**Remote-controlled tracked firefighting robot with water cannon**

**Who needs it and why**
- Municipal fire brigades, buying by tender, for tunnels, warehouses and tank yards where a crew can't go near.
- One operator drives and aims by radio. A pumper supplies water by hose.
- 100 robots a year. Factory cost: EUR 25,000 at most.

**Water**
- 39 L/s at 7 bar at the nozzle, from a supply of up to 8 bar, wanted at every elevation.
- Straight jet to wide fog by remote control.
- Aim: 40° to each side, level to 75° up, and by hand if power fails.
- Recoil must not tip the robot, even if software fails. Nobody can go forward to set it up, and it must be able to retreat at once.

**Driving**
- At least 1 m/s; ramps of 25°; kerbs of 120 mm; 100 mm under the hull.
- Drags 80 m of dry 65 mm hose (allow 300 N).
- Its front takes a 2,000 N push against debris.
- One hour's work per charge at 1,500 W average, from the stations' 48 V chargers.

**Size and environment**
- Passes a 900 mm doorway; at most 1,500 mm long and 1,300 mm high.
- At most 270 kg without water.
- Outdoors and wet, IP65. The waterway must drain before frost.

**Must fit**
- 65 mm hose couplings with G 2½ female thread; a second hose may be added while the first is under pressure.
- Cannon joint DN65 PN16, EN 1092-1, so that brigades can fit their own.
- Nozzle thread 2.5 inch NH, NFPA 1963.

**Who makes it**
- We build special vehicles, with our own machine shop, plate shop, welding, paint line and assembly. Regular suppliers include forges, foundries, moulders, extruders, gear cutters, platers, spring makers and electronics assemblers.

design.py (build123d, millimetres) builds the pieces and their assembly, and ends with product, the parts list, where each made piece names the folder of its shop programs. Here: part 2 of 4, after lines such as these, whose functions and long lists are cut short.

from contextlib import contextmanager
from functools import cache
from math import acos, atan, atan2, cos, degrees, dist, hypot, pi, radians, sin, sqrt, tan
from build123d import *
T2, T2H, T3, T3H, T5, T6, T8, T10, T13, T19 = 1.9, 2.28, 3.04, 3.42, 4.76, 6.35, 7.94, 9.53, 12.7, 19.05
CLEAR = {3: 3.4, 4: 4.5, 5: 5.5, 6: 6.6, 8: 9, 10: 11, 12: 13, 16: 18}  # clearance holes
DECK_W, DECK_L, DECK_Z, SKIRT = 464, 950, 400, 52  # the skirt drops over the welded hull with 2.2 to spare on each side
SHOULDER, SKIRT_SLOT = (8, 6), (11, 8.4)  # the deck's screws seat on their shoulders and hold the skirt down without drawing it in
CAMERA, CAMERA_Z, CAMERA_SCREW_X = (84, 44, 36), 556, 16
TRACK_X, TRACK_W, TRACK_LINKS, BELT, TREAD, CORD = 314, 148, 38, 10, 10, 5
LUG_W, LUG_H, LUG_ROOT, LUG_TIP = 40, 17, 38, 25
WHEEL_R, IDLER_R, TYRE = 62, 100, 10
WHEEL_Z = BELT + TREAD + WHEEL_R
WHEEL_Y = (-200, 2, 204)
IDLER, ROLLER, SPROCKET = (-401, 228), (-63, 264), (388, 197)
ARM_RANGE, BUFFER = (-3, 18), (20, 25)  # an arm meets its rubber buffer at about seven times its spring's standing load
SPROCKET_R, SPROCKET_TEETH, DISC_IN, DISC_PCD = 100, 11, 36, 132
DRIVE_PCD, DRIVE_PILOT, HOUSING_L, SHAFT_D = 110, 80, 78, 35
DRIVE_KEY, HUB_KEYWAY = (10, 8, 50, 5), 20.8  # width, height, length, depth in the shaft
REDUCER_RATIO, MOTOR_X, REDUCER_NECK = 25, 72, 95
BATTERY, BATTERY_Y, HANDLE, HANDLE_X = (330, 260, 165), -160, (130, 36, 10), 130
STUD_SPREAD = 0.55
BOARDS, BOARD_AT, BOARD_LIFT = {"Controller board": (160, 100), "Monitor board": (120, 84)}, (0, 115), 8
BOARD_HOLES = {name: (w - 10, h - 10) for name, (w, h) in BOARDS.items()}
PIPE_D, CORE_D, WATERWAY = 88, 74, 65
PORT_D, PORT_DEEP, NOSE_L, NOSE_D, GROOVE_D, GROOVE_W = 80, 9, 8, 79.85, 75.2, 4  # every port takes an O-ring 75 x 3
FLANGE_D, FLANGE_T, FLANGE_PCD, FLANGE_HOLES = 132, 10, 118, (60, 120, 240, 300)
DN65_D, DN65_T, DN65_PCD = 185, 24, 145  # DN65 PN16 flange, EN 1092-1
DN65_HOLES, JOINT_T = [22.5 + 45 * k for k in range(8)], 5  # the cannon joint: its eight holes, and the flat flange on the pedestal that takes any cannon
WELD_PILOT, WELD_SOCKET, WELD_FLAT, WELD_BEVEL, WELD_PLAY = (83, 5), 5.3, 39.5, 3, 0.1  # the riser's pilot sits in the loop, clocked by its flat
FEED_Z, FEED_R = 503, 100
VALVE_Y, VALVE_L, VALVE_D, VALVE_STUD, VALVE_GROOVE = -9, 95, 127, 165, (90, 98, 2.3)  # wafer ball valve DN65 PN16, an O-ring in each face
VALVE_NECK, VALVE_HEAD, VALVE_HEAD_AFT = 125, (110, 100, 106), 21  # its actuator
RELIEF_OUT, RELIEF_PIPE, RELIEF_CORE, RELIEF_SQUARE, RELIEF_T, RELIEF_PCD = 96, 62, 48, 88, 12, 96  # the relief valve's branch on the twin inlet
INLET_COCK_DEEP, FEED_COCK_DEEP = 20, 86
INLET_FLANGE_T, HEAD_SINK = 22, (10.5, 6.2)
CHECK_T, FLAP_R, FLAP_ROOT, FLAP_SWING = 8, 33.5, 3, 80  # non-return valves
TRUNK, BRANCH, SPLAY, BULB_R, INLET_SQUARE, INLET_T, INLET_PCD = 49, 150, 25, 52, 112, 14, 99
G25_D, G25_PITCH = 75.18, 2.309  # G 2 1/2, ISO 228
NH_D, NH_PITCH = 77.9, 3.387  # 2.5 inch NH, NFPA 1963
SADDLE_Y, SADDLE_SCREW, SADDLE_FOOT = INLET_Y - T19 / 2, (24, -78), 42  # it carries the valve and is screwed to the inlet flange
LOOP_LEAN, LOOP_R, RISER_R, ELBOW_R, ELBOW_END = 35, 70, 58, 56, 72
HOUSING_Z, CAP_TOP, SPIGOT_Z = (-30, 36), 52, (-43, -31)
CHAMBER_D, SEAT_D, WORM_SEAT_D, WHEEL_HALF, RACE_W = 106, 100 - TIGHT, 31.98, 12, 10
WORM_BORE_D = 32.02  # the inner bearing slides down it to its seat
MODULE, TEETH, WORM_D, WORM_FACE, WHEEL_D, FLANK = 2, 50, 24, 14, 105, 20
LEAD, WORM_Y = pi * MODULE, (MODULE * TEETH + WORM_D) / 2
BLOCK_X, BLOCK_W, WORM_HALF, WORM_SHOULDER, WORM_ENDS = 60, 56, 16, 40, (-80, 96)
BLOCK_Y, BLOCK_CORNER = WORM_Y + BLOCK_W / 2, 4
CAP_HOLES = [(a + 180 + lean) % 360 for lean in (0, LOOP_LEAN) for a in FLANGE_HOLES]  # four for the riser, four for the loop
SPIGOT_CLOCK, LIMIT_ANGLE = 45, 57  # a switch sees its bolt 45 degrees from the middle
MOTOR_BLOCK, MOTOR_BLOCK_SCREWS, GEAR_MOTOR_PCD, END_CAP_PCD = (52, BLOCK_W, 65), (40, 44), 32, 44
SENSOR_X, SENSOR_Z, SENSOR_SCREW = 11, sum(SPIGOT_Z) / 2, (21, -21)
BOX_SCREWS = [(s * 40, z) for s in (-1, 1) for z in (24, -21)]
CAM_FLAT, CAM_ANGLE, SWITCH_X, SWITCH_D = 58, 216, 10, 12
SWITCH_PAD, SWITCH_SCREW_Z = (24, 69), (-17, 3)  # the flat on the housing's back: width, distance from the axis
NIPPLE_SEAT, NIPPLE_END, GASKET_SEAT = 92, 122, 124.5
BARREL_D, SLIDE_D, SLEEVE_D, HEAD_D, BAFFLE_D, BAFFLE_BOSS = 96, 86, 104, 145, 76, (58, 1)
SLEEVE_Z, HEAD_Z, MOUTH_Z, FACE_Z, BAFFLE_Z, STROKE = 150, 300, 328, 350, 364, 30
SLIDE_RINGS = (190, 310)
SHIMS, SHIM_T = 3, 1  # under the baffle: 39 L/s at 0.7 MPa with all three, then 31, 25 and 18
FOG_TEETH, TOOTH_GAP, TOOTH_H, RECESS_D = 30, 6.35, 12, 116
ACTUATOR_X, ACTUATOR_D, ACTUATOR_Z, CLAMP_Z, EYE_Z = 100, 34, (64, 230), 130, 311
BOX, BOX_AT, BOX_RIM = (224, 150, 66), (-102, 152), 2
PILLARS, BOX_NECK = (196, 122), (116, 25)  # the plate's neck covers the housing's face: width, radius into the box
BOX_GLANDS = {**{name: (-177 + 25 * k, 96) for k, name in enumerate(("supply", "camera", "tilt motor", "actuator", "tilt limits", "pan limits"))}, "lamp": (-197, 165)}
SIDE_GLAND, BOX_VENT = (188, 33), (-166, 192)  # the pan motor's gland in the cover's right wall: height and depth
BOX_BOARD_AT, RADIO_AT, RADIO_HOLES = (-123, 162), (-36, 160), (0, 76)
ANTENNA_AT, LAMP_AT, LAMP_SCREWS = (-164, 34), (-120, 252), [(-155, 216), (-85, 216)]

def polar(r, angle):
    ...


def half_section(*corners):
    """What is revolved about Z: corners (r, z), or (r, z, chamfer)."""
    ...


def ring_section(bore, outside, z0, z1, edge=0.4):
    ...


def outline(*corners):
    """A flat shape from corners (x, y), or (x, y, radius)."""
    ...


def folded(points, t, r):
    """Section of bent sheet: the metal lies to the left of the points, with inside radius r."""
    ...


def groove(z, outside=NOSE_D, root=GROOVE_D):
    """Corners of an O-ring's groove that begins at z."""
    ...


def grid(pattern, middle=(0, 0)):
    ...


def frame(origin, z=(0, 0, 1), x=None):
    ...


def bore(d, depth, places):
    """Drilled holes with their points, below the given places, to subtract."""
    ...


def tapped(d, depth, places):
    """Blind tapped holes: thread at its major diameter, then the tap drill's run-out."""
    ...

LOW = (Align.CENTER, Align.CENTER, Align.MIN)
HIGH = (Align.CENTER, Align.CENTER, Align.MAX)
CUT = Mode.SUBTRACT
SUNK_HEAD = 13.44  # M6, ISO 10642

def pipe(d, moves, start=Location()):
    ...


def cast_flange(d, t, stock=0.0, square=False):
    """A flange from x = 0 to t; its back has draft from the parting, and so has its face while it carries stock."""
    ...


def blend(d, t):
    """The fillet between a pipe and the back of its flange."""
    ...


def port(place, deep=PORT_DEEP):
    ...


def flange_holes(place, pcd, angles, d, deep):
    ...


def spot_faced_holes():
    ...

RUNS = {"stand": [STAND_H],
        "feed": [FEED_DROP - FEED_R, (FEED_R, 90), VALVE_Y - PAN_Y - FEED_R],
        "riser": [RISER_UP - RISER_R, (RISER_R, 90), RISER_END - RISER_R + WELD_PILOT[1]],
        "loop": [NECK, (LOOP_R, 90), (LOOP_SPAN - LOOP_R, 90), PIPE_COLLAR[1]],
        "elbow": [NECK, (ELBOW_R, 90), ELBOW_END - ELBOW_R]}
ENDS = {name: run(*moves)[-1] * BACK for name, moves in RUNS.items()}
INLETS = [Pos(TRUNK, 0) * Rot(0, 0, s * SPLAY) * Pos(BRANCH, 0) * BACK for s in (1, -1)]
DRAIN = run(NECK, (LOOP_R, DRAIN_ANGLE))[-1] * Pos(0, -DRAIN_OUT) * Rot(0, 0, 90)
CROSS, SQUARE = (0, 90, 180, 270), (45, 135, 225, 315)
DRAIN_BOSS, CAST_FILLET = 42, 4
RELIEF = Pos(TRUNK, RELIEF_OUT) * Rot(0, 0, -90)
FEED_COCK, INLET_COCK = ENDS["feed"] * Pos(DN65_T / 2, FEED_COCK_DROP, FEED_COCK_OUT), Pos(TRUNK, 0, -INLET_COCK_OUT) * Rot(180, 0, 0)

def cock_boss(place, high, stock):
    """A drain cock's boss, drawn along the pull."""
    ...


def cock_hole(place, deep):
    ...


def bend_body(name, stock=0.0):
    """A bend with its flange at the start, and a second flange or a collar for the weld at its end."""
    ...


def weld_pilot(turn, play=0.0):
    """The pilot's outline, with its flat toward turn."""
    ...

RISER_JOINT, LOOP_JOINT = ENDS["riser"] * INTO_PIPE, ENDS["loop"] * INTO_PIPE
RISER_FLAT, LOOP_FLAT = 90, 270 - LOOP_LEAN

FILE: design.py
def make_waterway_loop():
    with BuildPart() as loop:
        add(bend_body("loop"))
        add([pipe(CORE_D, RUNS["loop"]), port(Location()), *spot_faced_holes()], mode=CUT)
        extrude(LOOP_JOINT * weld_pilot(LOOP_FLAT, WELD_PLAY), WELD_SOCKET, mode=CUT)
        with Locations(DRAIN * Rot(0, 90, 0)):
            Cylinder(8, 16, align=LOW, mode=CUT)  # M16 x 1.5
            Cylinder(7.25, 36, align=LOW, mode=CUT)
    return loop.part


def make_outlet_elbow():
    with BuildPart() as elbow:
        add(bend_body("elbow"))
        add([pipe(CORE_D, RUNS["elbow"]), port(Location()), port(ENDS["elbow"], 5), *flange_holes(Location(), FLANGE_PCD, FLANGE_HOLES, 6, 14)], mode=CUT)
    return elbow.part


def forked(d, bulb, relief, past=0.0):
    with BuildPart() as fork:
        with Locations(Pos(TRUNK, 0) * Rot(0, 90, 0)):
            Sphere(bulb)
        add(pipe(d, [TRUNK + past], Pos(-past, 0)))
        for inlet in INLETS:
            add(pipe(d, [BRANCH + past - 8], inlet * Pos(-past, 0)))
        add(pipe(relief, [RELIEF_OUT + past - 8], RELIEF * Pos(-past, 0)))
    return fork.part


def inlet_body(stock=0.0):
    with BuildPart() as body:
        add(forked(PIPE_D, BULB_R, RELIEF_PIPE))
        neck = body.edges().filter_by(GeomType.CIRCLE).filter_by(lambda e: abs(2 * e.radius - RELIEF_PIPE) < 0.01 and e.arc_center.Y < BULB_R)
        fillet([*body.edges().filter_by(lambda e: e.geom_type in (GeomType.ELLIPSE, GeomType.BSPLINE)), *neck], CAST_FILLET)  # between the legs, round each, and round the branch
        add(cock_boss(INLET_COCK, 10, stock))
        fillet(body.edges(Select.NEW), CAST_FILLET)
        add([cast_flange(FLANGE_D, FLANGE_T, stock), *[inlet * cast_flange(INLET_SQUARE, INLET_T, stock, True) for inlet in INLETS]])
        add([blend(PIPE_D, FLANGE_T), *[inlet * blend(PIPE_D, INLET_T) for inlet in INLETS]])
        add([RELIEF * cast_flange(RELIEF_SQUARE, RELIEF_T, stock, True), RELIEF * blend(RELIEF_PIPE, RELIEF_T)])
    return body.part


CHECK_SEAT = NOSE_L + CHECK_T + 0.1


def make_twin_inlet():
    with BuildPart() as inlet:
        add(inlet_body())
        add(forked(CORE_D, BULB_R - (PIPE_D - CORE_D) / 2, RELIEF_CORE, 4), mode=CUT)
        add(flange_holes(RELIEF, RELIEF_PCD, SQUARE, 6, 14) + cock_hole(INLET_COCK, INLET_COCK_DEEP), mode=CUT)
        add([port(Location()), *flange_holes(Location(), FLANGE_PCD, CROSS, 6, 14)], mode=CUT)
        for place in INLETS:
            add([port(place, CHECK_SEAT), *flange_holes(place, INLET_PCD, SQUARE, 6, 16)], mode=CUT)
    return inlet.part


def make_inlet_flange():
    t = INLET_FLANGE_T
    with BuildPart() as flange:
        revolve(half_section((WATERWAY / 2, 0, 0.5), (DN65_D / 2, 0, 1.5), (DN65_D / 2, t, 1.5), (NOSE_D / 2, t), *groove(t + 2), (NOSE_D / 2, t + NOSE_L, 0.5), (WATERWAY / 2, t + NOSE_L, 0.5)))
        with Locations([polar(DN65_PCD / 2, a) for a in SQUARE]):
            Hole(8)
        with Locations([(s * SADDLE_SCREW[0], SADDLE_SCREW[1]) for s in (-1, 1)]):
            Hole(CLEAR[8] / 2)
        with Locations([Pos(polar(FLANGE_PCD / 2, a)) * Rot(180, 0, 0) for a in CROSS]):
            CounterBoreHole(CLEAR[6] / 2, HEAD_SINK[0] / 2, HEAD_SINK[1])
    return flange.part


ADAPTOR_SEAT, ADAPTOR_END, GASKET_FITTED = 50, 72, 2.4  # the coupling stops on the seat, with its gasket squeezed by a fifth on the end
DIRT_RING, GASKET_RECESS = (81, 2.6), (77, 4)  # the rebate for a ring that keeps grit out of the thread; the coupling's recess


def make_inlet_adaptor():
    rebate = ADAPTOR_SEAT - DIRT_RING[1]
    with BuildPart() as adaptor:
        revolve(half_section((WATERWAY / 2, -NOSE_L, 0.5), (NOSE_D / 2, -NOSE_L, 0.5), *groove(-6), (NOSE_D / 2, 0), (56, 0, 0.5), (56, 10, 0.5), (43, 10), (43, rebate), (DIRT_RING[0] / 2, rebate),
                             (DIRT_RING[0] / 2, ADAPTOR_SEAT), (35.8, ADAPTOR_SEAT), (35.8, ADAPTOR_SEAT + 4), (G25_D / 2, ADAPTOR_SEAT + 4, 1.5), (G25_D / 2, ADAPTOR_END, 1.5), (WATERWAY / 2, ADAPTOR_END, 0.5)))
        with PolarLocations(INLET_PCD / 2, 4, 45):
            Hole(CLEAR[6] / 2)
    return adaptor.part


def make_pipe_ferrule():
    with BuildPart() as ferrule:
        revolve(half_section((34, -T3H - NOSE_L - 0.8, 0.5), (NOSE_D / 2, -T3H - NOSE_L - 0.8, 0.5), *groove(-T3H - 6), (NOSE_D / 2, 0), (DN65_D / 2, 0, 0.5), (DN65_D / 2, JOINT_T, 0.5), (34, JOINT_T, 0.5)))
        with PolarLocations(DN65_PCD / 2, 8, DN65_HOLES[0]):
            Hole(CLEAR[16] / 2)
    return ferrule.part


def make_pipe_saddle():
    half = [(SADDLE_FOOT + 12, DECK_Z - FEED_Z, 3), (SADDLE_FOOT + 12, -74, 10), (36, -56), (36, -40)]  # it passes under the valve's studs
    with BuildPart() as saddle:
        with BuildSketch():
            add(outline(*half, *[(-x, *rest) for x, *rest in half[::-1]]))
            Circle(VALVE_D / 2, mode=CUT)
        extrude(amount=T19 / 2, both=True)
        with Locations([(s * SADDLE_SCREW[0], SADDLE_SCREW[1]) for s in (-1, 1)]):
            Hole(4)
        add(tapped(8, 16, [frame((s * SADDLE_FOOT, DECK_Z - FEED_Z, 0), (0, -1, 0)) for s in (-1, 1)]), mode=CUT)
    return saddle.part


# ---------------------------------------------------------------- swivel: the wheel turns about Z, the worm lies along X
WORM_AXIS = frame((0, WORM_Y, 0), (1, 0, 0), (0, 0, -1))
MOTOR_SIDE = frame((-BLOCK_X, WORM_Y, 0), (-1, 0, 0), (0, 0, 1))
WHEEL_SIDE = WORM_AXIS * Pos(0, 0, BLOCK_X)
BLOCK_FACE = frame((0, BLOCK_Y, 0), (0, 1, 0), (-1, 0, 0))
PAD_FACE = frame((0, -SWITCH_PAD[1], 0), (0, -1, 0), (1, 0, 0))
END_CAP_HOLES = [polar(END_CAP_PCD / 2, a) for a in SQUARE]
WORM_SEAT = WORM_SHOULDER + 10
PILOT_D, LIP_D = 24, 93
STOP_PIN = (6, 22)  # between the switches: a limit bolt meets it 6 degrees after its switch
HARD_STOP = frame((0, FLANGE_D / 2 + 4, HOUSING_Z[0]), (0, 0, -1))


def swivel_plan():
    half, out = SWITCH_PAD[0] / 2, SWITCH_PAD[1]
    tangent = degrees(atan(half / out) + acos(FLANGE_D / 2 / hypot(half, out)))
    with BuildSketch() as plan:
        with BuildLine():
            rim = CenterArc((0, 0), FLANGE_D / 2, tangent - 90, 360 - 2 * tangent)
            Polyline(rim @ 1, (-half, -out), (half, -out), rim @ 0)
        make_face()
        with Locations((0, WORM_Y)):
            Rectangle(2 * BLOCK_X, BLOCK_W)
        fillet(plan.vertices().filter_by(lambda v: abs(abs(v.X) - BLOCK_X) < 0.01 and v.Y > BLOCK_Y - 1), BLOCK_CORNER)
        with Locations((0, WORM_Y - BLOCK_W / 2)):
            Rectangle(2 * BLOCK_X, 20)
        fillet(plan.vertices().filter_by(lambda v: abs(abs(v.X) - BLOCK_X) < 0.01 and abs(hypot(v.X, v.Y) - FLANGE_D / 2) < 0.01), 12)
    return plan.sketch


def make_swivel_housing():  # milled from the block
    low, top = HOUSING_Z
    with BuildPart() as housing:
        extrude(Pos(0, 0, low) * swivel_plan(), top - low)
        revolve(half_section((0, low), (LIP_D / 2, low), (LIP_D / 2, -WHEEL_HALF - RACE_W), (SEAT_D / 2, -WHEEL_HALF - RACE_W), (SEAT_D / 2, -WHEEL_HALF - 0.5), (SEAT_D / 2 + 0.5, -WHEEL_HALF),
                             (CHAMBER_D / 2, -WHEEL_HALF), (CHAMBER_D / 2, top - 0.5), (CHAMBER_D / 2 + 0.5, top), (0, top)), mode=CUT)
        worm_room = half_section((0, -BLOCK_X), (PILOT_D / 2 + 0.5, -BLOCK_X), (PILOT_D / 2, 0.5 - BLOCK_X), (PILOT_D / 2, -WORM_SEAT), (WORM_SEAT_D / 2, -WORM_SEAT),
                                 (WORM_SEAT_D / 2, -WORM_SHOULDER), (WORM_BORE_D / 2, -WORM_SHOULDER), (WORM_BORE_D / 2, BLOCK_X - 0.5), (16.5, BLOCK_X), (0, BLOCK_X))
        add(WORM_AXIS * Solid.revolve(worm_room, 360, Axis.Z), mode=CUT)
        add(tapped(6, 15, [Pos(*polar(FLANGE_PCD / 2, a), top) for a in CAP_HOLES]), mode=CUT)
        add(bore(STOP_PIN[0], STOP_PIN[1] / 2, [HARD_STOP]), mode=CUT)
        add(tapped(5, 11, [MOTOR_SIDE * Pos(p) for p in grid(MOTOR_BLOCK_SCREWS)]), mode=CUT)
        add(tapped(4, 9, [WHEEL_SIDE * Pos(p) for p in END_CAP_HOLES]), mode=CUT)
        add(tapped(6, 14, [BLOCK_FACE * Pos(p) for p in grid((2 * SENSOR_SCREW[0], 0), (0, SENSOR_SCREW[1])) + BOX_SCREWS]), mode=CUT)
        add(tapped(5, 11, [PAD_FACE * Pos(0, z) for z in SWITCH_SCREW_Z]), mode=CUT)
        with Locations(BLOCK_FACE):
            Hole(3, BLOCK_W / 2)  # M6, for grease to the worm
    return housing.part


# The circlip holds the wheel and the lower bearing, which takes the water's thrust, on the spigot's shoulder. The upper bearing is pressed into the cap and floats on the spigot
# 0.2 over the circlip, which stops a dry housing from sinking before the worm loses its backlash
LOWER_RACE, UPPER_RACE, CLIP_GROOVE = -WHEEL_HALF - RACE_W, 14.7, (76.5, 2.65)  # where each bearing begins; the groove, DIN 471
CAP_SHOULDER, RACE_ROOM = UPPER_RACE + RACE_W, (96, 0.5)  # the shoulder bears on the outer ring only; the relief over the inner ring
SEAL_D, SEAL_LAND, SEAL_ROOT, SEAL_Z, SPIGOT_TIP = 78, 77.85, 73.2, (32, 42), 48  # two O-rings 73 x 3, which the upper bearing passes without touching
WEEP_Z, WEEP_D, WEEP_GROOVE = 39, 3, (SEAL_D + 2, 2.5, 1)  # what passes the first seal runs out between the two, before it reaches a bearing; diameter, width, ramps


def make_swivel_cap():
    top, pilot, r, roof = HOUSING_Z[1], CHAMBER_D / 2 - 0.025, SEAL_D / 2, CAP_SHOULDER + RACE_ROOM[1]
    root, half, ramp = WEEP_GROOVE[0] / 2, WEEP_GROOVE[1] / 2, WEEP_GROOVE[2]
    with BuildPart() as cap:
        revolve(half_section((SEAT_D / 2, UPPER_RACE, 0.5), (pilot, UPPER_RACE, 0.5), (pilot, top), (FLANGE_D / 2, top, 0.5), (FLANGE_D / 2, CAP_TOP, 0.5), (NOSE_D / 2, CAP_TOP), *groove(CAP_TOP + 2),
                             (NOSE_D / 2, CAP_TOP + NOSE_L, 0.5), (WATERWAY / 2, CAP_TOP + NOSE_L, 0.5), (WATERWAY / 2, SPIGOT_TIP + 1), (r, SPIGOT_TIP + 1),
                             (r, WEEP_Z + half + ramp), (root, WEEP_Z + half), (root, WEEP_Z - half), (r, WEEP_Z - half - ramp), (r, roof, 1.2),
                             (RACE_ROOM[0] / 2, roof), (RACE_ROOM[0] / 2, CAP_SHOULDER), (SEAT_D / 2, CAP_SHOULDER)))
        with Locations([polar(FLANGE_PCD / 2, a) for a in CAP_HOLES]):
            Hole(CLEAR[6] / 2)
        with Locations(frame((0, 0, WEEP_Z), (1, 0, 0))):
            Hole(WEEP_D / 2)
    return cap.part


SPIGOT_HOLES = [polar(FLANGE_PCD / 2, SPIGOT_CLOCK + a) for a in FLANGE_HOLES]
LIMITS = [Rot(0, 0, s * LIMIT_ANGLE) * frame((FLANGE_D / 2, 0, SENSOR_Z), (1, 0, 0)) for s in (-1, 1)]
WHEEL_KEY, WHEEL_KEYWAY = (6, 6, 20, 3.5), 42.8


def make_swivel_spigot():
    (face, back), r = SPIGOT_Z, PORT_D / 2
    root, over = CLIP_GROOVE[0] / 2, WHEEL_HALF + CLIP_GROOVE[1]
    seals = [corner for z in SEAL_Z for corner in groove(z, SEAL_LAND, SEAL_ROOT)]
    with BuildPart() as spigot:
        revolve(half_section((WATERWAY / 2, face - NOSE_L, 0.5), (NOSE_D / 2, face - NOSE_L, 0.5), *groove(face - 6), (NOSE_D / 2, face), (FLANGE_D / 2, face, 0.5), (FLANGE_D / 2, back, 0.5),
                             (43, back), (43, LOWER_RACE), (r, LOWER_RACE), (r, WHEEL_HALF), (root, WHEEL_HALF), (root, over), (r, over), (r, CAP_SHOULDER, 0.6), (SEAL_LAND / 2, CAP_SHOULDER), *seals,
                             (SEAL_LAND / 2, SPIGOT_TIP, 0.8), (WATERWAY / 2, SPIGOT_TIP, 0.5)))
        with Locations([(*p, back) for p in SPIGOT_HOLES]):
            CounterBoreHole(CLEAR[6] / 2, HEAD_SINK[0] / 2, HEAD_SINK[1])
        add(tapped(5, 10, LIMITS), mode=CUT)
        with Locations(Rot(0, 0, CAM_ANGLE) * frame((CAM_FLAT, 0, SENSOR_Z), (1, 0, 0), (0, 1, 0))):
            Box(FLANGE_D, back - face, FLANGE_D / 2 - CAM_FLAT + 1, align=LOW, mode=CUT)
        with BuildSketch(Plane.YZ.offset(r - WHEEL_KEY[3])):
            SlotOverall(WHEEL_KEY[2], WHEEL_KEY[0], rotation=90)
        extrude(amount=6, mode=CUT)
    return spigot.part


BACKLASH, WHEEL_HUB_D, WHEEL_BORE = 0.16, 87, 80.1
WORM_ROOT, WORM_TIP, THROAT_R = WORM_D / 2 - 1.25 * MODULE, WORM_D / 2 + MODULE, WORM_D / 2 - MODULE


def tooth_gap(z):
    """The gap on +X, at height z, that the worm's own flanks roll out of the wheel: a flank, the root and the other flank, as arcs."""
    pitch_r, rise, lean = MODULE * TEETH / 2, LEAD / (2 * pi), tan(radians(FLANK))
    deepest, shallowest = sqrt((WORM_TIP + 0.1) ** 2 - z ** 2), WORM_Y - WHEEL_D / 2  # from the worm's axis

    def flank(d, side):
        height = max(z, side * rise / lean)  # where the helix would undercut it, the flank stands upright
        r, depth = hypot(d, height), d - WORM_D / 2
        along = rise * atan2(height, d) + side * ((LEAD / 2 + BACKLASH) / 2 - (r - WORM_D / 2) * lean)
        touch = depth / (side * lean * d / r + rise * height / r ** 2)  # where its normal passes through the pitch point
        return Vector(pitch_r - depth, touch, z).rotate(Axis.Z, degrees((along - touch) / pitch_r))

    right, left = ([flank(d, side) for d in (deepest, (deepest + shallowest) / 2, shallowest)] for side in (-1, 1))
    root = (right[0] + left[0]) / 2 + (left[0] - right[0]).rotate(Axis.Z, 90) * 0.38
    return [Edge.make_three_point_arc(*points) for points in (left[::-1], (left[0], root, right[0]), right)]


def wheel_blank():
    with BuildPart() as blank:
        revolve(half_section((WHEEL_BORE / 2, 0, 0.5), (WHEEL_D / 2, 0), (WHEEL_D / 2, WORM_FACE / 2), (WHEEL_HUB_D / 2, WORM_FACE / 2), (WHEEL_HUB_D / 2, WHEEL_HALF), (WHEEL_BORE / 2, WHEEL_HALF, 0.5)))
        Torus(WORM_Y, THROAT_R, mode=CUT)
    return blank.part


def make_worm_wheel():  # two like halves on one key, parted in the throat so that an end mill reaches the flanks
    """Its throated teeth wrap the worm and bear along a line: 300 MPa at 32 N m on one tooth."""
    gaps = [tooth_gap(k * (WORM_FACE / 2 + 0.2) / 5 - 0.1) for k in range(6)]
    with BuildPart() as wheel:
        add(wheel_blank())
        with PolarLocations(0, TEETH, 180 / TEETH):
            add(Solid.make_loft([Wire([*arcs, Edge.make_line(arcs[-1] @ 1, arcs[0] @ 0)]) for arcs in gaps]), mode=CUT)
        Box(WHEEL_KEYWAY, WHEEL_KEY[0], 40, align=(Align.MIN, Align.CENTER, Align.CENTER), mode=CUT)  # keyway
    return wheel.part


WORM_FLOOR = LEAD / 2 - 2 * 1.25 * MODULE * tan(radians(FLANK))  # the groove's width at its root
WORM_TONGUE, TONGUE_ROOT, KNOB_PIN_Z = (6, 10), 0.762, 86


def worm_journals(stock=0.0):
    """The two ends that are ground after hardening, as corners (r, z): each bearing's seat, and the thinner shank that the bearing slides over."""
    return ([(5.9, -WORM_SEAT - 1), (6 + stock, -WORM_SEAT), (6 + stock, -WORM_SHOULDER)],
            [(6 + stock, WORM_SHOULDER), (6 + stock, WORM_SEAT), (5.98 + stock, WORM_SEAT + 1), (5.98 + stock, WORM_ENDS[1])])


def worm_blank(stock=0.0):
    (tail, nose), neck, (inner, outer) = WORM_ENDS, 9, worm_journals(stock)
    with BuildPart() as blank:
        revolve(half_section((0, tail), (inner[0][0], tail, 0.5), *inner, (neck, -WORM_SHOULDER), (neck, -WORM_HALF, 0.4), (WORM_TIP, -WORM_HALF), (WORM_TIP, WORM_HALF),
                             (neck, WORM_HALF, 0.4), (neck, WORM_SHOULDER), *outer[:-1], (*outer[-1], 0.8 + stock), (0, nose)))
    return blank.part


def make_worm():  # hardened to 50 HRC, its flanks polished
    mouth = WORM_FLOOR / 2 + (WORM_TIP + 0.5 - WORM_ROOT) * tan(radians(FLANK))
    gap = half_section((WORM_ROOT, -WORM_FLOOR / 2), (WORM_TIP + 0.5, -mouth), (WORM_TIP + 0.5, mouth), (WORM_ROOT, WORM_FLOOR / 2))
    turn = Solid.sweep(gap, Wire([Edge.make_helix(LEAD, LEAD, WORM_D / 2)]), is_frenet=True)
    with BuildPart() as worm:
        add(worm_blank())
        for k in range(-3, 3):
            add(Pos(0, 0, k * LEAD) * turn, mode=CUT)
        with Locations([(s * (WORM_TONGUE[0] / 2 + 5), 0, WORM_ENDS[0]) for s in (-1, 1)]):
            Box(10, 20, WORM_TONGUE[1], align=LOW, mode=CUT)
        fillet(worm.edges().filter_by(Axis.Y).filter_by_position(Axis.Z, WORM_ENDS[0] + 1, WORM_ENDS[0] + WORM_TONGUE[1] + 1), TONGUE_ROOT)
        with Locations(frame((0, 0, KNOB_PIN_Z), (1, 0, 0))):
            Hole(2)
    return worm.part


MOTOR_FACE = -BLOCK_X - MOTOR_BLOCK[2]
COUPLING_Z, COUPLING_D, COUPLING_SCREW_Z = (MOTOR_FACE + 4, WORM_ENDS[0] + WORM_TONGUE[1] - 1), 19, MOTOR_FACE + 14


def make_worm_coupling():
    z0, z1 = COUPLING_Z
    with BuildPart() as coupling:
        revolve(half_section((0, z0), (COUPLING_D / 2, z0, 0.5), (COUPLING_D / 2, z1, 0.5), (0, z1)))
        add(bore(8, 22, [frame((0, 0, z0), (0, 0, -1))]), mode=CUT)
        with Locations((0, 0, z1)):
            Box(WORM_TONGUE[0] + 0.15, 30, WORM_TONGUE[1], align=HIGH, mode=CUT)
        with Locations(frame((0, 0, COUPLING_SCREW_Z), (1, 0, 0))):
            Cylinder(2.5, 12, align=LOW, mode=CUT)
    return coupling.part


GEAR_MOTOR_HOLES = [polar(GEAR_MOTOR_PCD / 2, a) for a in SQUARE]
MOTOR_BLOCK_BORE, MOTOR_BLOCK_SINK = 20.5, 21


def make_motor_block():
    h = MOTOR_BLOCK[2]
    with BuildPart() as block:
        with BuildSketch():
            RectangleRounded(*MOTOR_BLOCK[:2], BLOCK_CORNER)
        extrude(amount=h)
        Cylinder(PILOT_D / 2 - 0.03, 3, align=HIGH)
        Hole(MOTOR_BLOCK_BORE / 2)
        with Locations((0, 0, h)):
            Hole(12.55, 3)
        with Locations(grid(MOTOR_BLOCK_SCREWS)):
            Hole(CLEAR[5] / 2)
        with Locations(GEAR_MOTOR_HOLES):
            Hole(CLEAR[4] / 2)
            Cylinder(3.8, MOTOR_BLOCK_SINK, align=LOW, mode=CUT)
    return block.part


END_CAP_T = 11


def worm_cap_blank():
    deep, r = WORM_SEAT - BLOCK_X + 0.1, 37.5
    with BuildPart() as blank:
        revolve(half_section((13, deep), (15.95, deep, 0.5), (15.95, 0), (r, 0), (r, END_CAP_T), (11, END_CAP_T, 0.5), (11, END_CAP_T - 7.5), (6.5, END_CAP_T - 7.5), (6.5, deep + 2), (13, deep + 2)))
    return blank.part


def make_worm_cap():
    with BuildPart() as cap:
        add(worm_cap_blank())
        with BuildSketch():
            RectangleRounded(*MOTOR_BLOCK[:2], BLOCK_CORNER)
        extrude(amount=END_CAP_T, both=True, mode=Mode.INTERSECT)
        with Locations(END_CAP_HOLES):
            Hole(CLEAR[4] / 2)
    return cap.part


def make_sensor_plate():
    with BuildPart() as plate:
        with BuildSketch():
            with Locations((0, (SENSOR_SCREW[1] + SENSOR_Z) / 2)):
                RectangleRounded(2 * SENSOR_SCREW[0] + 18, SENSOR_SCREW[1] - SENSOR_Z + 18, 6)
            with Locations(grid((2 * SENSOR_SCREW[0], 0), (0, SENSOR_SCREW[1]))):
                Circle(CLEAR[6] / 2, mode=CUT)
            with Locations(grid((2 * SENSOR_X, 0), (0, SENSOR_Z))):
                Circle(4.2, mode=CUT)
        extrude(amount=T5)
    return plate.part


def make_switch_plate():
    half = [(SWITCH_X + 13, SENSOR_Z - 13, 6), (SWITCH_X + 13, SENSOR_Z + 13, 6), (SWITCH_PAD[0] / 2, SWITCH_SCREW_Z[1] + 10, 6)]
    with BuildPart() as plate:
        extrude(outline(*half, *[(-x, z, r) for x, z, r in half[::-1]]), T6)
        with Locations([(0, z) for z in SWITCH_SCREW_Z]):
            Hole(CLEAR[5] / 2)
        with Locations(grid((2 * SWITCH_X, 0), (0, SENSOR_Z))):
            Hole(SWITCH_D / 2)  # M12 x 1
    return plate.part


# ---------------------------------------------------------------- nozzle, along Z from the tilt axis
NH_RELIEF = 5


def make_nozzle_nipple():
    with BuildPart() as nipple:
        revolve(half_section((WATERWAY / 2, ELBOW_END - 4, 2), (NOSE_D / 2, ELBOW_END - 4, 0.5), (NOSE_D / 2, ELBOW_END), (PIPE_D / 2, ELBOW_END), (PIPE_D / 2, NIPPLE_SEAT, 0.5), (36.5, NIPPLE_SEAT),
                             (36.5, NIPPLE_SEAT + NH_RELIEF), (NH_D / 2, NIPPLE_SEAT + NH_RELIEF, 2), (NH_D / 2, NIPPLE_END, 2), (WATERWAY / 2, NIPPLE_END, 0.5)))
    return nipple.part


SPIDER_D, SPIDER_BORE, SPIDER_TOP = 69, 10.2, GASKET_SEAT + T13
CONE_Z = MOUTH_Z - 6.3  # the mouth opens at 50 degrees from the axis and the baffle at 70: the fog leaves in a cone of 120


def make_nozzle_barrel():
    rings = [corner for z in SLIDE_RINGS for corner in groove(z, SLIDE_D, SLIDE_D - 4.65)]
    with BuildPart() as barrel:
        revolve(half_section((NH_D / 2, NIPPLE_SEAT, 1), (BARREL_D / 2, NIPPLE_SEAT, 1.5), (BARREL_D / 2, SLEEVE_Z, 0.5), (SLIDE_D / 2, SLEEVE_Z), *rings, (SLIDE_D / 2, MOUTH_Z, 1),
                             (WATERWAY / 2 + 7.5, MOUTH_Z), (WATERWAY / 2, CONE_Z), (WATERWAY / 2, SPIDER_TOP), (SPIDER_D / 2 + 0.15, SPIDER_TOP), (SPIDER_D / 2 + 0.15, GASKET_SEAT),
                             (40, GASKET_SEAT), (40, GASKET_SEAT - 6), (NH_D / 2, GASKET_SEAT - 6)))
    return barrel.part


def make_nozzle_gasket():
    with BuildPart() as gasket:
        Cylinder(39, 3, align=LOW)
        Hole(WATERWAY / 2)
    return gasket.part


def make_nozzle_spider():
    with BuildPart() as spider:
        with BuildSketch():
            Circle(SPIDER_D / 2)
            Circle(30.5, mode=CUT)
            Circle(10)
            with PolarLocations(20, 4):
                Rectangle(24, 6.5)
            Circle(SPIDER_BORE / 2, mode=CUT)
        extrude(amount=T13)
    return spider.part


BAFFLE_ROOT = MOUTH_Z - 6
STEM_D, STEM_Z, STEM_TOP = 15.875, (GASKET_SEAT - 14, BAFFLE_ROOT + 17), BAFFLE_ROOT - SHIMS * SHIM_T


def make_nozzle_stem():
    with BuildPart() as stem:
        revolve(half_section((0, STEM_Z[0]), (5, STEM_Z[0], 1), (5, SPIDER_TOP - 2.5, 0.9), (3.9, SPIDER_TOP - 2.5), (3.9, SPIDER_TOP), (STEM_D / 2, SPIDER_TOP, 0.5), (STEM_D / 2, STEM_TOP, 0.5),
                             (3.9, STEM_TOP), (3.9, STEM_TOP + 2.5), (5, STEM_TOP + 2.5, 0.9), (5, STEM_Z[1], 1), (0, STEM_Z[1])))
    return stem.part


BAFFLE_PINS = grid((48, 0))


def make_nozzle_baffle():
    boss, rim = BAFFLE_BOSS[0] / 2, BAFFLE_Z - BAFFLE_BOSS[1]
    with BuildPart() as baffle:
        revolve(half_section((0, BAFFLE_ROOT), (10, BAFFLE_ROOT), (BAFFLE_D / 2, MOUTH_Z + 4), (BAFFLE_D / 2, rim, 3), (boss, rim), (boss - BAFFLE_BOSS[1], BAFFLE_Z), (0, BAFFLE_Z)))
        add(tapped(10, 23, [frame((0, 0, BAFFLE_ROOT), (0, 0, -1))]), mode=CUT)
        add(bore(5, 6, [Pos(*p, BAFFLE_Z) for p in BAFFLE_PINS]), mode=CUT)  # for a pin spanner
    return baffle.part


EYE_SEAT, EYE_W, EYE_FLAT = HEAD_D / 2 - 1, 37, 19.05


def make_nozzle_sleeve():
    r, fog = SLIDE_D / 2 + 0.075, MOUTH_Z + 1  # drawn back, it lets the water out through the teeth; run out, its bore gathers a jet
    with BuildPart() as sleeve:
        revolve(half_section((r, SLEEVE_Z, 1.5), (SLEEVE_D / 2, SLEEVE_Z, 2), (SLEEVE_D / 2, HEAD_Z - 26), (HEAD_D / 2, HEAD_Z), (HEAD_D / 2, FACE_Z, 1.5), (RECESS_D / 2, FACE_Z, 1),
                             (RECESS_D / 2, fog + (RECESS_D / 2 - r) / tan(radians(60))), (r, fog)))
        with Locations((0, 0, FACE_Z)):
            with PolarLocations((HEAD_D + RECESS_D) / 4, FOG_TEETH):
                Box(24, TOOTH_GAP, TOOTH_H, align=HIGH, mode=CUT)
        with BuildSketch(Plane.YZ.offset(EYE_SEAT)):
            with Locations((0, EYE_Z - 15)):
                SlotCenterToCenter(30, EYE_FLAT, rotation=90)
        extrude(amount=4, mode=CUT)
        add(tapped(8, 16, [frame((EYE_SEAT, 0, EYE_Z), (1, 0, 0))]), mode=CUT)
    return sleeve.part


WAIST_X, WAIST_HALF, SLIT = (BARREL_D / 2 + ACTUATOR_X - ACTUATOR_D / 2) / 2, 26, 3.175


def make_actuator_clamp():
    with BuildPart() as clamp:
        with BuildSketch():
            Circle(BARREL_D / 2 + 8)
            add(outline((30, -WAIST_HALF), (ACTUATOR_X + WAIST_HALF, -WAIST_HALF, WAIST_HALF - 1), (ACTUATOR_X + WAIST_HALF, WAIST_HALF, WAIST_HALF - 1), (30, WAIST_HALF)))
            Circle(BARREL_D / 2, mode=CUT)
            with Locations((ACTUATOR_X, 0)):
                Circle(ACTUATOR_D / 2, mode=CUT)
            with Locations((WAIST_X, 0)):
                Rectangle(ACTUATOR_X - BARREL_D / 2, SLIT, mode=CUT)
        extrude(amount=T13)
        with Locations(frame((WAIST_X, 0, T13 / 2), (0, 1, 0))):
            Cylinder(CLEAR[6] / 2, 40, align=LOW, mode=CUT)
            Cylinder(3, 40, align=HIGH, mode=CUT)
    return clamp.part


# ---------------------------------------------------------------- control box; x across, y up, z forward
BOX_IN = BOX[2] - T2

COVER_GLAND = frame((BOX[0] / 2, SIDE_GLAND[0] - BOX_AT[1], -SIDE_GLAND[1]), (1, 0, 0))
END_HOLE = (BOX_AT[0] - ANTENNA_AT[0], -ANTENNA_AT[1])


def make_box_plate():
    (x, y), w, h = BOX_AT, BOX[0] + 2 * BOX_RIM, BOX[1] + 2 * BOX_RIM
    left, right, low, top, neck, foot = x - w / 2, x + w / 2, y - h / 2, y + h / 2, BOX_NECK[0] / 2, HOUSING_Z[0]
    fork = [(SENSOR_SCREW[0] + 10, foot, 3), (SENSOR_SCREW[0] + 10, SENSOR_SCREW[1] + 10, 6), (10, SENSOR_SCREW[1] + 10, 3), (10, 10, 9)]  # round the sensor plate and the grease nipple
    with BuildPart() as plate:
        with BuildSketch():
            add(outline((left, low, 3), (-neck, low, BOX_NECK[1]), (-neck, foot, 6), *[(-u, v, r) for u, v, r in fork], *fork[::-1], (neck, foot, 6), (neck, HOUSING_Z[1], 10),
                        (right, low + 30, 10), (right, top, 3), (left, top, 3)))
            for d, places in ((CLEAR[6], BOX_SCREWS), (CLEAR[5], grid(PILLARS, BOX_AT)), (16, list(BOX_GLANDS.values())), (12, [BOX_VENT]),
                              (3, grid(BOARD_HOLES["Monitor board"], BOX_BOARD_AT)), (4, grid(RADIO_HOLES, RADIO_AT) + LAMP_SCREWS)):
                with Locations(places):
                    Circle(d / 2, mode=CUT)
        extrude(amount=T10)
    return plate.part


def make_box_cover():
    w, h, deep = BOX
    with BuildPart() as cover:
        extrude(Plane.XZ * folded([(w / 2, -deep), (w / 2, 0), (-w / 2, 0), (-w / 2, -deep)], T2, T2), h / 2, both=True)
        with Locations(grid(PILLARS)):
            Hole(CLEAR[5] / 2)
        with Locations(COVER_GLAND):
            Hole(8.2, 5)
    return cover.part


def make_box_end():
    """Top and bottom of the cover, welded in all round. The hole takes the antenna above and the drain below."""
    half, deep = BOX[0] / 2 - T2, BOX[2]
    with BuildPart() as end:
        extrude(outline((-half, -deep), (half, -deep), (half, -T2, T2), (-half, -T2, T2)), T2)
        with Locations(END_HOLE):
            Hole(4.2)
    return end.part


def make_box_gasket():
    with BuildPart() as gasket:
        with BuildSketch():
            RectangleRounded(BOX[0] + 2 * BOX_RIM, BOX[1] + 2 * BOX_RIM, 3)
            RectangleRounded(BOX[0] - 12, BOX[1] - 12, 2, mode=CUT)
        extrude(amount=3)
    return gasket.part


PILLAR_L = BOX_IN + 1.9


def make_box_pillar():
    with BuildPart() as pillar:
        revolve(half_section((0, 0), (6, 0, 0.4), (6, PILLAR_L, 0.4), (0, PILLAR_L)))
        add(tapped(5, 13, [Pos(0, 0, PILLAR_L), Rot(180, 0, 0)]), mode=CUT)
    return pillar.part


LAMP, LAMP_Z, LAMP_HALF = (108, 30, 36), 26, 58


def make_lamp_bracket():
    half, low = LAMP_HALF + T3, LAMP_SCREWS[0][1] - 10
    with BuildPart() as bracket:
        with BuildSketch(Plane.XZ.offset(-low)):
            add(folded([(LAMP_AT[0] + x, z) for x, z in ((-half, 42), (-half, 0), (half, 0), (half, 42))], T3, 4))
        extrude(amount=-20)
        with BuildSketch(*[Plane.YZ.offset(LAMP_AT[0] + x) for x in (-half, LAMP_HALF)]):
            add(outline((low, 14), (low, 42), (LAMP_AT[1] + 16, 42, 6), (LAMP_AT[1] + 16, 14, 6)))
        extrude(amount=T3)
        with Locations(LAMP_SCREWS):
            Hole(CLEAR[4] / 2)
        with Locations(frame((*LAMP_AT, LAMP_Z), (1, 0, 0))):
            Hole(CLEAR[6] / 2)
    return bracket.part


# ---------------------------------------------------------------- bought parts
SOCKET_HEAD = {3: (5.5, 2.5), 4: (7, 3), 5: (8.5, 4), 6: (10, 5), 8: (13, 6), 10: (16, 8)}  # head, key
HEXAGON = {4: (7, 2.8, 3.2), 5: (8, 3.5, 4.7), 6: (10, 4, 5.2), 8: (13, 5.3, 6.8), 10: (16, 6.4, 8.4), 12: (18, 7.5, 10.8), 16: (24, 10, 14.8)}  # flats, head, nut


def hexagon(flats, z0, z1):
    corner = flats / sqrt(3)
    edge = min((corner - flats / 2) * 0.8, (z1 - z0) / 3)
    with BuildPart() as prism:
        revolve(half_section((0, z0), (flats / 2 - 0.1, z0), (corner + 0.1, z0 + edge), (corner + 0.1, z1 - edge), (flats / 2 - 0.1, z1), (0, z1)))
        with BuildSketch(Plane.XY.offset(z0)):
            RegularPolygon(corner, 6)
        extrude(amount=z1 - z0, mode=Mode.INTERSECT)
    return prism.part


def make_screw(standard, d, length):
    with BuildPart() as screw:
        revolve(half_section((0, 0), (d / 2, 0), (d / 2, -length, min(0.6, d / 8)), (0, -length)))
        if standard == "ISO4017":
            add(hexagon(HEXAGON[d][0], 0, HEXAGON[d][1]))
            return screw.part
        top, key = {"ISO4762": (d, SOCKET_HEAD[d][1]), "ISO7380": (0.55 * d, 0.65 * d), "ISO4026": (0, d / 2), "ISO10642": (0, 4)}[standard]
        if standard == "ISO4762":
            revolve(half_section((0, 0), (SOCKET_HEAD[d][0] / 2, 0), (SOCKET_HEAD[d][0] / 2, d, d / 10), (0, d)))
        elif standard == "ISO10642":
            revolve(half_section((0, 0), (SUNK_HEAD / 2, 0), (0, -SUNK_HEAD / 2)))
        elif standard == "ISO7380":
            revolve(half_section((0, 0), (0.875 * d, 0), (0.875 * d, 0.12 * d), (0.7 * d, 0.36 * d), (0.42 * d, top), (0, top)))
        with BuildSketch(Plane.XY.offset(top)):
            RegularPolygon(key / sqrt(3), 6)
        extrude(amount=-0.45 * d, mode=CUT)
    return screw.part


def make_nut(d, locking=False):
    (flats, _, h), collar = HEXAGON[d], max(0.3 * d, 1.8)
    with BuildPart() as nut:
        add(hexagon(flats, 0, h))
        if locking:
            revolve(half_section((0, h), (0.47 * flats, h), (0.47 * flats, h + collar, 0.1 * d), (0, h + collar)))
        Hole(d / 2)
    return nut.part


def make_flange_nut():
    with BuildPart() as nut:
        add(hexagon(18, 1, 12))
        revolve(half_section((0, 0), (13, 0), (13, 1.8), (8.5, 4), (0, 4)))
        Hole(6)
    return nut.part


def make_thin_nut(d, flats, h):
    with BuildPart() as nut:
        add(hexagon(flats, 0, h))
        Hole(d / 2)
    return nut.part


CAP_NUT = (12, 9.5)  # height, depth of its thread


def make_cap_nut():
    with BuildPart() as nut:
        add(hexagon(13, 0, CAP_NUT[0]))
        Cylinder(4, CAP_NUT[1], align=LOW, mode=CUT)
    return nut.part


def make_stud(d, length):
    with BuildPart() as stud:
        revolve(half_section((0, 0), (d / 2, 0, 0.6), (d / 2, -length, 0.6), (0, -length)))
    return stud.part


def make_carriage_bolt():
    with BuildPart() as bolt:
        revolve(half_section((0, -40), (5, -40, 0.6), (5, 0), (12, 0), (12, 1), (9, 3.4), (4, 5), (0, 5)))
        with BuildSketch():
            RectangleRounded(10, 10, 1)
        extrude(amount=-6)
    return bolt.part


def make_shoulder_screw():
    r, seat = SHOULDER[0] / 2, SHOULDER[1]
    with BuildPart() as screw:
        revolve(half_section((0, -8), (3, -8, 0.6), (3, 0), (r, 0), (r, seat), (6.5, seat), (6.5, seat + 3, 1), (0, seat + 3)))
        with BuildSketch(Plane.XY.offset(seat + 3)):
            RegularPolygon(4 / sqrt(3), 6)
        extrude(amount=-3, mode=CUT)
    return screw.part


def make_grease_nipple():
    with BuildPart() as nipple:
        revolve(half_section((0, -5.5), (3, -5.5, 0.6), (3, 3), (2.45, 4.4), (2.45, 5.8), (3.25, 6.8), (3.25, 7.9), (1.6, 10.5), (0, 10.5)))
        with BuildSketch():
            RegularPolygon(3.5, 6, major_radius=False, rotation=30)
        extrude(amount=3)
        with Locations((0, 0, 10.5)):
            Cylinder(1, 1, mode=CUT)
        with Locations((0, 0, 9.6)):
            Sphere(0.9)  # the ball that closes it
        with Locations((0, 0, 3)):
            Cylinder(1.25, 8.5, align=HIGH, mode=CUT)
    return nipple.part


def make_ring(bore_d, outside, width, edge=0.3):
    with BuildPart() as ring:
        revolve(ring_section(bore_d, outside, 0, width, edge))
    return ring.part


def make_outer_ring(shield, outside, width):
    land = (outside + shield) / 4 + (outside - shield) / 12
    with BuildPart() as ring:
        revolve(half_section((shield / 2 + 0.1, 0.3), (land, 0.3), (land, 0), (outside / 2, 0, 0.3), (outside / 2, width, 0.3), (land, width), (land, width - 0.3), (shield / 2 + 0.1, width - 0.3)))
    return ring.part


def make_lip_seal(shaft, outside, width):
    r, h = shaft / 2, (outside - shaft) / 2
    with BuildPart() as seal:
        revolve(half_section((r + h, 0, 0.4), (r + h, width, 0.4), (r + 0.3 * h, width), (r, 0.3 * width), (r + 0.3 * h, 0), (r + 0.45 * h, 0), (r + 0.45 * h, 0.7 * width), (r + 0.75 * h, 0.7 * width), (r + 0.75 * h, 0)))
    return seal.part


def make_o_ring(bore_d, cord):
    with BuildPart() as ring:
        Torus((bore_d + cord) / 2, cord / 2)
    return ring.part


def make_circlip(groove_d, t, width, lug, hole, gap):
    """A shaft circlip as it sits in its groove: it thins toward its two lugs."""
    r = groove_d / 2
    with BuildPart() as clip:
        with BuildSketch():
            with Locations((0.2 * width, 0)):
                Circle(r + 0.8 * width)
            Rectangle(r + lug, gap + 4 * hole, align=(Align.MAX, Align.CENTER))
            Circle(r + lug, mode=Mode.INTERSECT)
            Circle(r, mode=CUT)
            Rectangle(r + 2 * lug, gap, align=(Align.MAX, Align.CENTER), mode=CUT)
            with Locations(grid((0, gap + 2 * hole), (-r - lug / 2 + 0.6, 0))):
                Circle(hole / 2, mode=CUT)
        extrude(amount=t)
    return clip.part


def make_key(w, h, length, _):
    with BuildPart() as key:
        with BuildSketch():
            SlotOverall(length, w)
        extrude(amount=h)
    return key.part


def make_pivot_bush():
    with BuildPart() as bush:
        revolve(half_section((10, -20), (11.5, -20, 0.4), (11.5, 0), (15, 0), (15, 1.5), (10, 1.5)))
    return bush.part


def make_bump_stop():
    with BuildPart() as stop:
        Cylinder(BUFFER[0] / 2, BUFFER[1], align=LOW)
        Cylinder(3, 18, align=HIGH)
    return stop.part


def track_path():
    """The track's inner face round its wheels: (wheel's middle, radius, angle of arrival, angle of departure, straight run to the next)."""
    wheels = [(IDLER, IDLER_R), ((WHEEL_Y[0], WHEEL_Z), WHEEL_R), ((WHEEL_Y[-1], WHEEL_Z), WHEEL_R), (SPROCKET, SPROCKET_R), (ROLLER, WHEEL_R)]
    leaves = [(degrees(atan2(b[1] - a[1], b[0] - a[0]) - acos((ra - rb) / dist(a, b))), sqrt(dist(a, b) ** 2 - (ra - rb) ** 2)) for (a, ra), (b, rb) in zip(wheels, wheels[1:] + wheels[:1])]
    return [(c, r, come, come + (go - come) % 360, straight) for (c, r), (come, _), (go, straight) in zip(wheels, leaves[-1:] + leaves[:-1], leaves)]


TRACK = track_path()
TRACK = TRACK[3:] + TRACK[:3]  # begins on the sprocket
TRACK_PITCH = sum(radians(go - come) * (r + CORD) + straight for _, r, come, go, straight in TRACK) / TRACK_LINKS
SPROCKET_CLOCK = TRACK[0][2] + 180 / SPROCKET_TEETH


def on_track(s):
    """The place at s along the cords, on the inner face, with x pointing outward."""
    for c, r, come, go, straight in TRACK * 2:
        arc = radians(go - come) * (r + CORD)
        if s <= arc + straight:
            return Pos(c) * Rot(0, 0, come + degrees(min(s, arc) / (r + CORD))) * Pos(r, max(s - arc, 0))
        s -= arc + straight


def track_face(out):
    edges = []
    for (c, r, come, go, _), (c2, r2, *_) in zip(TRACK, TRACK[1:] + TRACK[:1]):
        points = [Vector(c) + Vector(polar(r + out, a)) for a in (come, (come + go) / 2, go)]
        edges += [Edge.make_three_point_arc(*points), Edge.make_line(points[2], Vector(c2) + Vector(polar(r2 + out, go)))]
    return Face(Wire(edges))


def make_track():
    lug = outline((3, -LUG_ROOT / 2 - 1), (-LUG_H, -LUG_TIP / 2), (-LUG_H, LUG_TIP / 2), (3, LUG_ROOT / 2 + 1))
    links = [k * TRACK_PITCH for k in range(TRACK_LINKS)]

    def block(s, z, tread=TREAD):
        corners = [(-21, BELT - 4), (-16, BELT + tread), (16, BELT + tread), (21, BELT - 4)]
        return Pos(0, 0, z) * outline(*[tuple((on_track((s + along) % (TRACK_LINKS * TRACK_PITCH)) * Pos(out, 0)).position)[:2] for along, out in corners])

    with BuildPart() as track:
        extrude(track_face(BELT) - track_face(0), TRACK_W / 2, both=True)
        extrude([on_track(s) * lug for s in links], LUG_W / 2, both=True)
        extrude([block(s + 18, 0) for s in links], 22, both=True)
        add([Solid.make_loft([block(s, side * z, tread).outer_wire() for z, tread in ((24, TREAD), (TRACK_W / 2 - 22, TREAD), (TRACK_W / 2, 3))], ruled=True) for s in links for side in (1, -1)])
    return track.part


def make_reducer_case():
    """Right-angle reducer: its face is z = 0, the motor comes from -x."""
    with BuildPart() as case:
        with BuildSketch():
            RectangleRounded(126, 126, 14)
        extrude(amount=-122)
        with BuildSketch(Plane.YZ.offset(-REDUCER_NECK)):
            with Locations((0, -MOTOR_X + T5)):
                RectangleRounded(84, 84, 8)
        extrude(amount=40)
        Hole(DRIVE_PILOT / 2, 6)
        Hole(27.7, 110)
        with PolarLocations(DRIVE_PCD / 2, 6):
            Hole(4, 16)
        with Locations(frame((-REDUCER_NECK, 0, T5 - MOTOR_X), (-1, 0, 0), (0, 1, 0))):
            Hole(35, 4)
            Hole(16.2, REDUCER_NECK - 20)
            with PolarLocations(45, 4, 45):
                Hole(3, 16)
    return case.part


def make_reducer_output():
    with BuildPart() as quill:
        revolve(ring_section(SHAFT_D, 55, -109.8, -1.8, 0.8))
        Box(HUB_KEYWAY, DRIVE_KEY[0], 300, align=(Align.MIN, Align.CENTER, Align.CENTER), mode=CUT)
    return quill.part


def make_reducer_input():
    with BuildPart() as quill:
        revolve(half_section((9.5, -6, 0.5), (16, -6), (16, 28.5 - REDUCER_NECK), (0, 28.5 - REDUCER_NECK), (0, -40), (9.5, -40)))
        Box(12.3, 6, 40, align=(Align.MIN, Align.CENTER, Align.MAX), mode=CUT)
    return quill.part


DRIVE_MOTOR_L, MOTOR_SOCKETS = 185, {"power": (0, -22), "encoder": (0, 0), "brake": (0, 22)}


def make_drive_motor():
    with BuildPart() as motor:
        with BuildSketch():
            RectangleRounded(80, 80, 8)
        extrude(amount=10)
        with BuildSketch():
            Rectangle(80, 80)
            chamfer(vertices(), 25)
        extrude(amount=DRIVE_MOTOR_L)
        Cylinder(34.97, 3, align=HIGH)
        with Locations([(x, y, DRIVE_MOTOR_L) for x, y in MOTOR_SOCKETS.values()]):
            Cylinder(8, 12, align=LOW)
        with Locations((0, 0, 20)):
            Cylinder(9.7, 30, align=HIGH, mode=CUT)
        with PolarLocations(45, 4, 45):
            Hole(CLEAR[6] / 2)
    return motor.part


def make_drive_rotor():
    with BuildPart() as rotor:
        revolve(half_section((0, -35), (9.5, -35, 0.8), (9.5, 19.8), (0, 19.8)))
        with Locations((6, 0, -8)):
            Box(6, 6, 25, align=(Align.MIN, Align.CENTER, Align.MAX))  # its key
    return rotor.part


def make_battery():
    with BuildPart() as pack:
        Box(*BATTERY, align=LOW)
        fillet(pack.edges(), 5)
        with Locations((0, BATTERY[1] / 2, 125)):
            Box(50, 36, 26)  # plug
        length, high, grip = HANDLE
        with BuildSketch(*[Plane.YZ.offset(s * HANDLE_X) for s in (-1, 1)]):
            with Locations((0, BATTERY[2])):
                RectangleRounded(length, 2 * (high + grip), 2 * grip)
                RectangleRounded(length - 2 * grip, 2 * high, grip, mode=CUT)
        extrude(amount=grip, both=True)  # two lifting handles
    return pack.part


def make_unit(foot, body, pattern, round_body=False):
    """An electric unit on a foot plate."""
    with BuildPart() as unit:
        with BuildSketch():
            RectangleRounded(*foot, 4)
            with Locations(grid(pattern)):
                Circle(CLEAR[4] / 2, mode=CUT)
        extrude(amount=4)
        if round_body:
            Cylinder(body[0] / 2, body[2], align=LOW)
        else:
            Box(*body, align=LOW)
        with Locations([(x, y, body[2]) for x, y in grid((STUD_SPREAD * body[0], 0))]):
            Cylinder(4, 8, align=LOW)  # terminals
    return unit.part


def make_panel_part(front, neck, deep, dome=0.0):
    """A round part that sits in a panel's hole: front (diameter, height), threaded neck, depth behind the panel's face."""
    with BuildPart() as part:
        revolve(half_section((0, -deep), (neck / 2 - 1.5, -deep), (neck / 2 - 1.5, -13), (neck / 2, -13), (neck / 2, 0), (front[0] / 2, 0), (front[0] / 2, front[1], 1.2), (0, front[1])))
        if dome:
            revolve(half_section((0, front[1]), (9, front[1]), (9, 20), (dome / 2, 20, 1.5), (dome / 2, 39, 8), (0, 39)))
    return part.part


def make_isolator():
    with BuildPart() as switch:
        add(make_panel_part((48, 12), 22, 56))
        with Locations((0, 0, 12)):
            Box(44, 10, 18, align=LOW)
    return switch.part


SOCKET_FRONT, SOCKET_TOP, SOCKET_DEEP, PLUG_TOP = (32, 3), 15, 26, 68


def make_deck_socket():
    with BuildPart() as socket:
        add(make_panel_part(SOCKET_FRONT, 24, SOCKET_DEEP))
        Cylinder(11, SOCKET_TOP, align=LOW)
    return socket.part


def make_deck_plug():
    with BuildPart() as plug:
        revolve(half_section((11, SOCKET_FRONT[1] + 2), (15, SOCKET_FRONT[1] + 2, 1), (15, 26, 1), (13, 26), (13, 50), (10, PLUG_TOP, 1), (0, PLUG_TOP), (0, SOCKET_TOP), (11, SOCKET_TOP)))
    return plug.part


def make_box_vent():
    with BuildPart() as vent:
        add(hexagon(17, 0, 5))
        revolve(half_section((0, -7), (6, -7, 0.6), (6, 1), (7.5, 1), (7.5, 9, 1.5), (0, 9)))
    return vent.part


def make_box_drain():
    with BuildPart() as drain:
        add(hexagon(13, 0, 6))
        revolve(half_section((0, -9), (4, -9, 0.5), (4, 1), (0, 1)))
    return drain.part


def make_gland():
    with BuildPart() as gland:
        add(hexagon(19, 0, 3.5))
        revolve(half_section((0, -8), (8, -8), (8, 0), (7.6, 0), (7.6, 5.5), (10.6, 5.5), (10.6, 20), (7.6, 25), (0, 25)))
        Hole(5)
    return gland.part


def make_grommet(hole, bore_d):
    r = hole / 2
    with BuildPart() as grommet:
        revolve(half_section((bore_d / 2, -T3H - 2.5, 0.3), (r - 0.4, -T3H - 2.5), (r + 0.7, -T3H), (r, -T3H), (r, 0), (r + 2.5, 0), (r + 2.5, 1.8, 0.8), (bore_d / 2, 1.8, 0.5)))
    return grommet.part


def make_standoff():
    with BuildPart() as standoff:
        add(hexagon(5.5, 0, BOARD_LIFT))
        Cylinder(1.5, 4.5, align=HIGH)
        with Locations((0, 0, BOARD_LIFT)):
            Hole(1.5, 6)
    return standoff.part


def make_camera():
    w, h, deep = CAMERA
    with BuildPart() as camera:
        with BuildSketch():
            add(outline((-w / 2, h / 2, 8), (-w / 2, -8, 8), (-w / 4, -h / 2, 8), (w / 4, -h / 2, 8), (w / 2, -8, 8), (w / 2, h / 2, 8)))
        extrude(amount=deep)
        chamfer(camera.edges().group_by(Axis.Z)[-1], 2.5)
        with Locations((0, -4, deep)):
            Cylinder(15, 6, align=LOW)
            with Locations((0, 0, 6)):
                Hole(10, 2)
        with Locations([(x, 4, deep) for x, _ in grid((60, 0))]):
            Hole(6.5, 1.5)  # lamps
        with Locations([frame((s * w / 2, 0, 17), (s, 0, 0)) for s in (-1, 1)]):
            Hole(2, 8)
    return camera.part


COUPLING_THREAD = ADAPTOR_END - ADAPTOR_SEAT + GASKET_FITTED - GASKET_RECESS[1]


def make_hose_coupling():
    recess, shoulder = GASKET_RECESS[0] / 2, COUPLING_THREAD + GASKET_RECESS[1]
    with BuildPart() as coupling:
        revolve(half_section((G25_D / 2, 0), (47, 0, 1), (47, 26), (49, 30), (49, 54, 2), (42, 54), (42, 48), (WATERWAY / 2, 48),
                             (WATERWAY / 2, shoulder), (recess, shoulder), (recess, COUPLING_THREAD), (G25_D / 2, COUPLING_THREAD)))
        with Locations([frame((0, s * 47, 13), (0, s, 0)) for s in (-1, 1)]):
            Hole(3, 5)  # for a hook spanner
    return coupling.part


def make_check_seat():
    """A non-return valve's ring with the bar that its flaps hang on; the water runs toward +z."""
    with BuildPart() as seat:
        revolve(ring_section(WATERWAY - 2, PORT_D + 0.08, -CHECK_T, 0))
        Box(WATERWAY, 2 * FLAP_ROOT + 4, CHECK_T, align=HIGH)
        Box(WATERWAY, 2 * FLAP_ROOT - 2, 12, align=LOW)
    return seat.part


def make_check_flap():
    with BuildPart() as flap:
        with BuildSketch():
            Circle(FLAP_R)
            with Locations((0, FLAP_ROOT + 1.5)):
                Rectangle(2 * FLAP_R, FLAP_R, align=(Align.CENTER, Align.MIN), mode=Mode.INTERSECT)
        extrude(amount=1.5)
    return flap.part


VALVE_STEM = frame((0, 0, VALVE_L / 2), (1, 0, 0), (0, 0, 1))
BALL_R, BALL_SEAT, BALL_STEM = 50, (82, 42), 18  # the seats' diameter, and how far their backs lie from the middle


def make_valve_body():
    """The water runs along Z; neck and actuator stand toward +x."""
    with BuildPart() as body:
        with Locations((0, 0, VALVE_L / 2)):
            Sphere(BALL_R + 9, rotation=(0, 0, 180))
            Box(VALVE_D, VALVE_D, VALVE_L - 2, mode=Mode.INTERSECT)
        for z in (0, VALVE_L - 14):
            revolve(ring_section(WATERWAY, VALVE_D, z, z + 14, 1))
        with BuildSketch(Plane.XY, Plane.XY.offset(VALVE_L - VALVE_GROOVE[2])):
            Circle(VALVE_GROOVE[1] / 2)
            Circle(VALVE_GROOVE[0] / 2, mode=CUT)
        extrude(amount=VALVE_GROOVE[2], mode=CUT)
        add(VALVE_STEM * Solid.revolve(half_section((0, BALL_R), (16, BALL_R), (16, VALVE_NECK - 8), (32.5, VALVE_NECK - 8), (32.5, VALVE_NECK), (0, VALVE_NECK)), 360, Axis.Z))
        with BuildSketch(Plane(VALVE_STEM * Pos(VALVE_HEAD_AFT, 0, VALVE_NECK))):
            RectangleRounded(VALVE_HEAD[2], VALVE_HEAD[1], 16)
        extrude(amount=VALVE_HEAD[0])
        with Locations((0, 0, VALVE_L / 2)):
            Sphere(BALL_R + 2, rotation=(0, 0, 180), mode=CUT)
            Cylinder(BALL_SEAT[0] / 2, 2 * BALL_SEAT[1], mode=CUT)
            Cylinder(WATERWAY / 2, VALVE_L, mode=CUT)
        with Locations(VALVE_STEM):
            Cylinder(BALL_STEM / 2 + 0.1, VALVE_NECK, align=LOW, mode=CUT)
    return body.part


def make_valve_seat():
    with BuildPart() as seat:
        revolve(ring_section(WATERWAY, BALL_SEAT[0], BALL_SEAT[1] - 9, BALL_SEAT[1]))
        Sphere(BALL_R, mode=CUT)
    return seat.part


def make_valve_ball():
    """Its stem is Z. Part open, the water crosses three perforated plates in its bore and loses its pressure in five small steps; wide open, it runs along them."""
    with BuildPart() as ball:
        Sphere(BALL_R, rotation=(0, 0, 90))
        with BuildSketch(Plane.XZ):
            Circle(WATERWAY / 2)
            with GridLocations(16, 0, 3, 1):
                Rectangle(2.5, WATERWAY + 2, mode=CUT)
        extrude(amount=BALL_R, both=True, mode=CUT)
        with BuildSketch(Plane.YZ):
            with GridLocations(15, 15, 5, 3):
                Circle(4.5)
        extrude(amount=20, both=True, mode=CUT)
        with Locations((0, 0, BALL_R - 5)):
            Cylinder(BALL_STEM / 2, VALVE_NECK - BALL_R + 4.9, align=LOW)
    return ball.part


RELIEF_FOOT, RELIEF_SEAT, RELIEF_GUIDE, RELIEF_LIFT, RELIEF_GROOVE = 10, 20, 110, 10, (56, 64, 2.3)
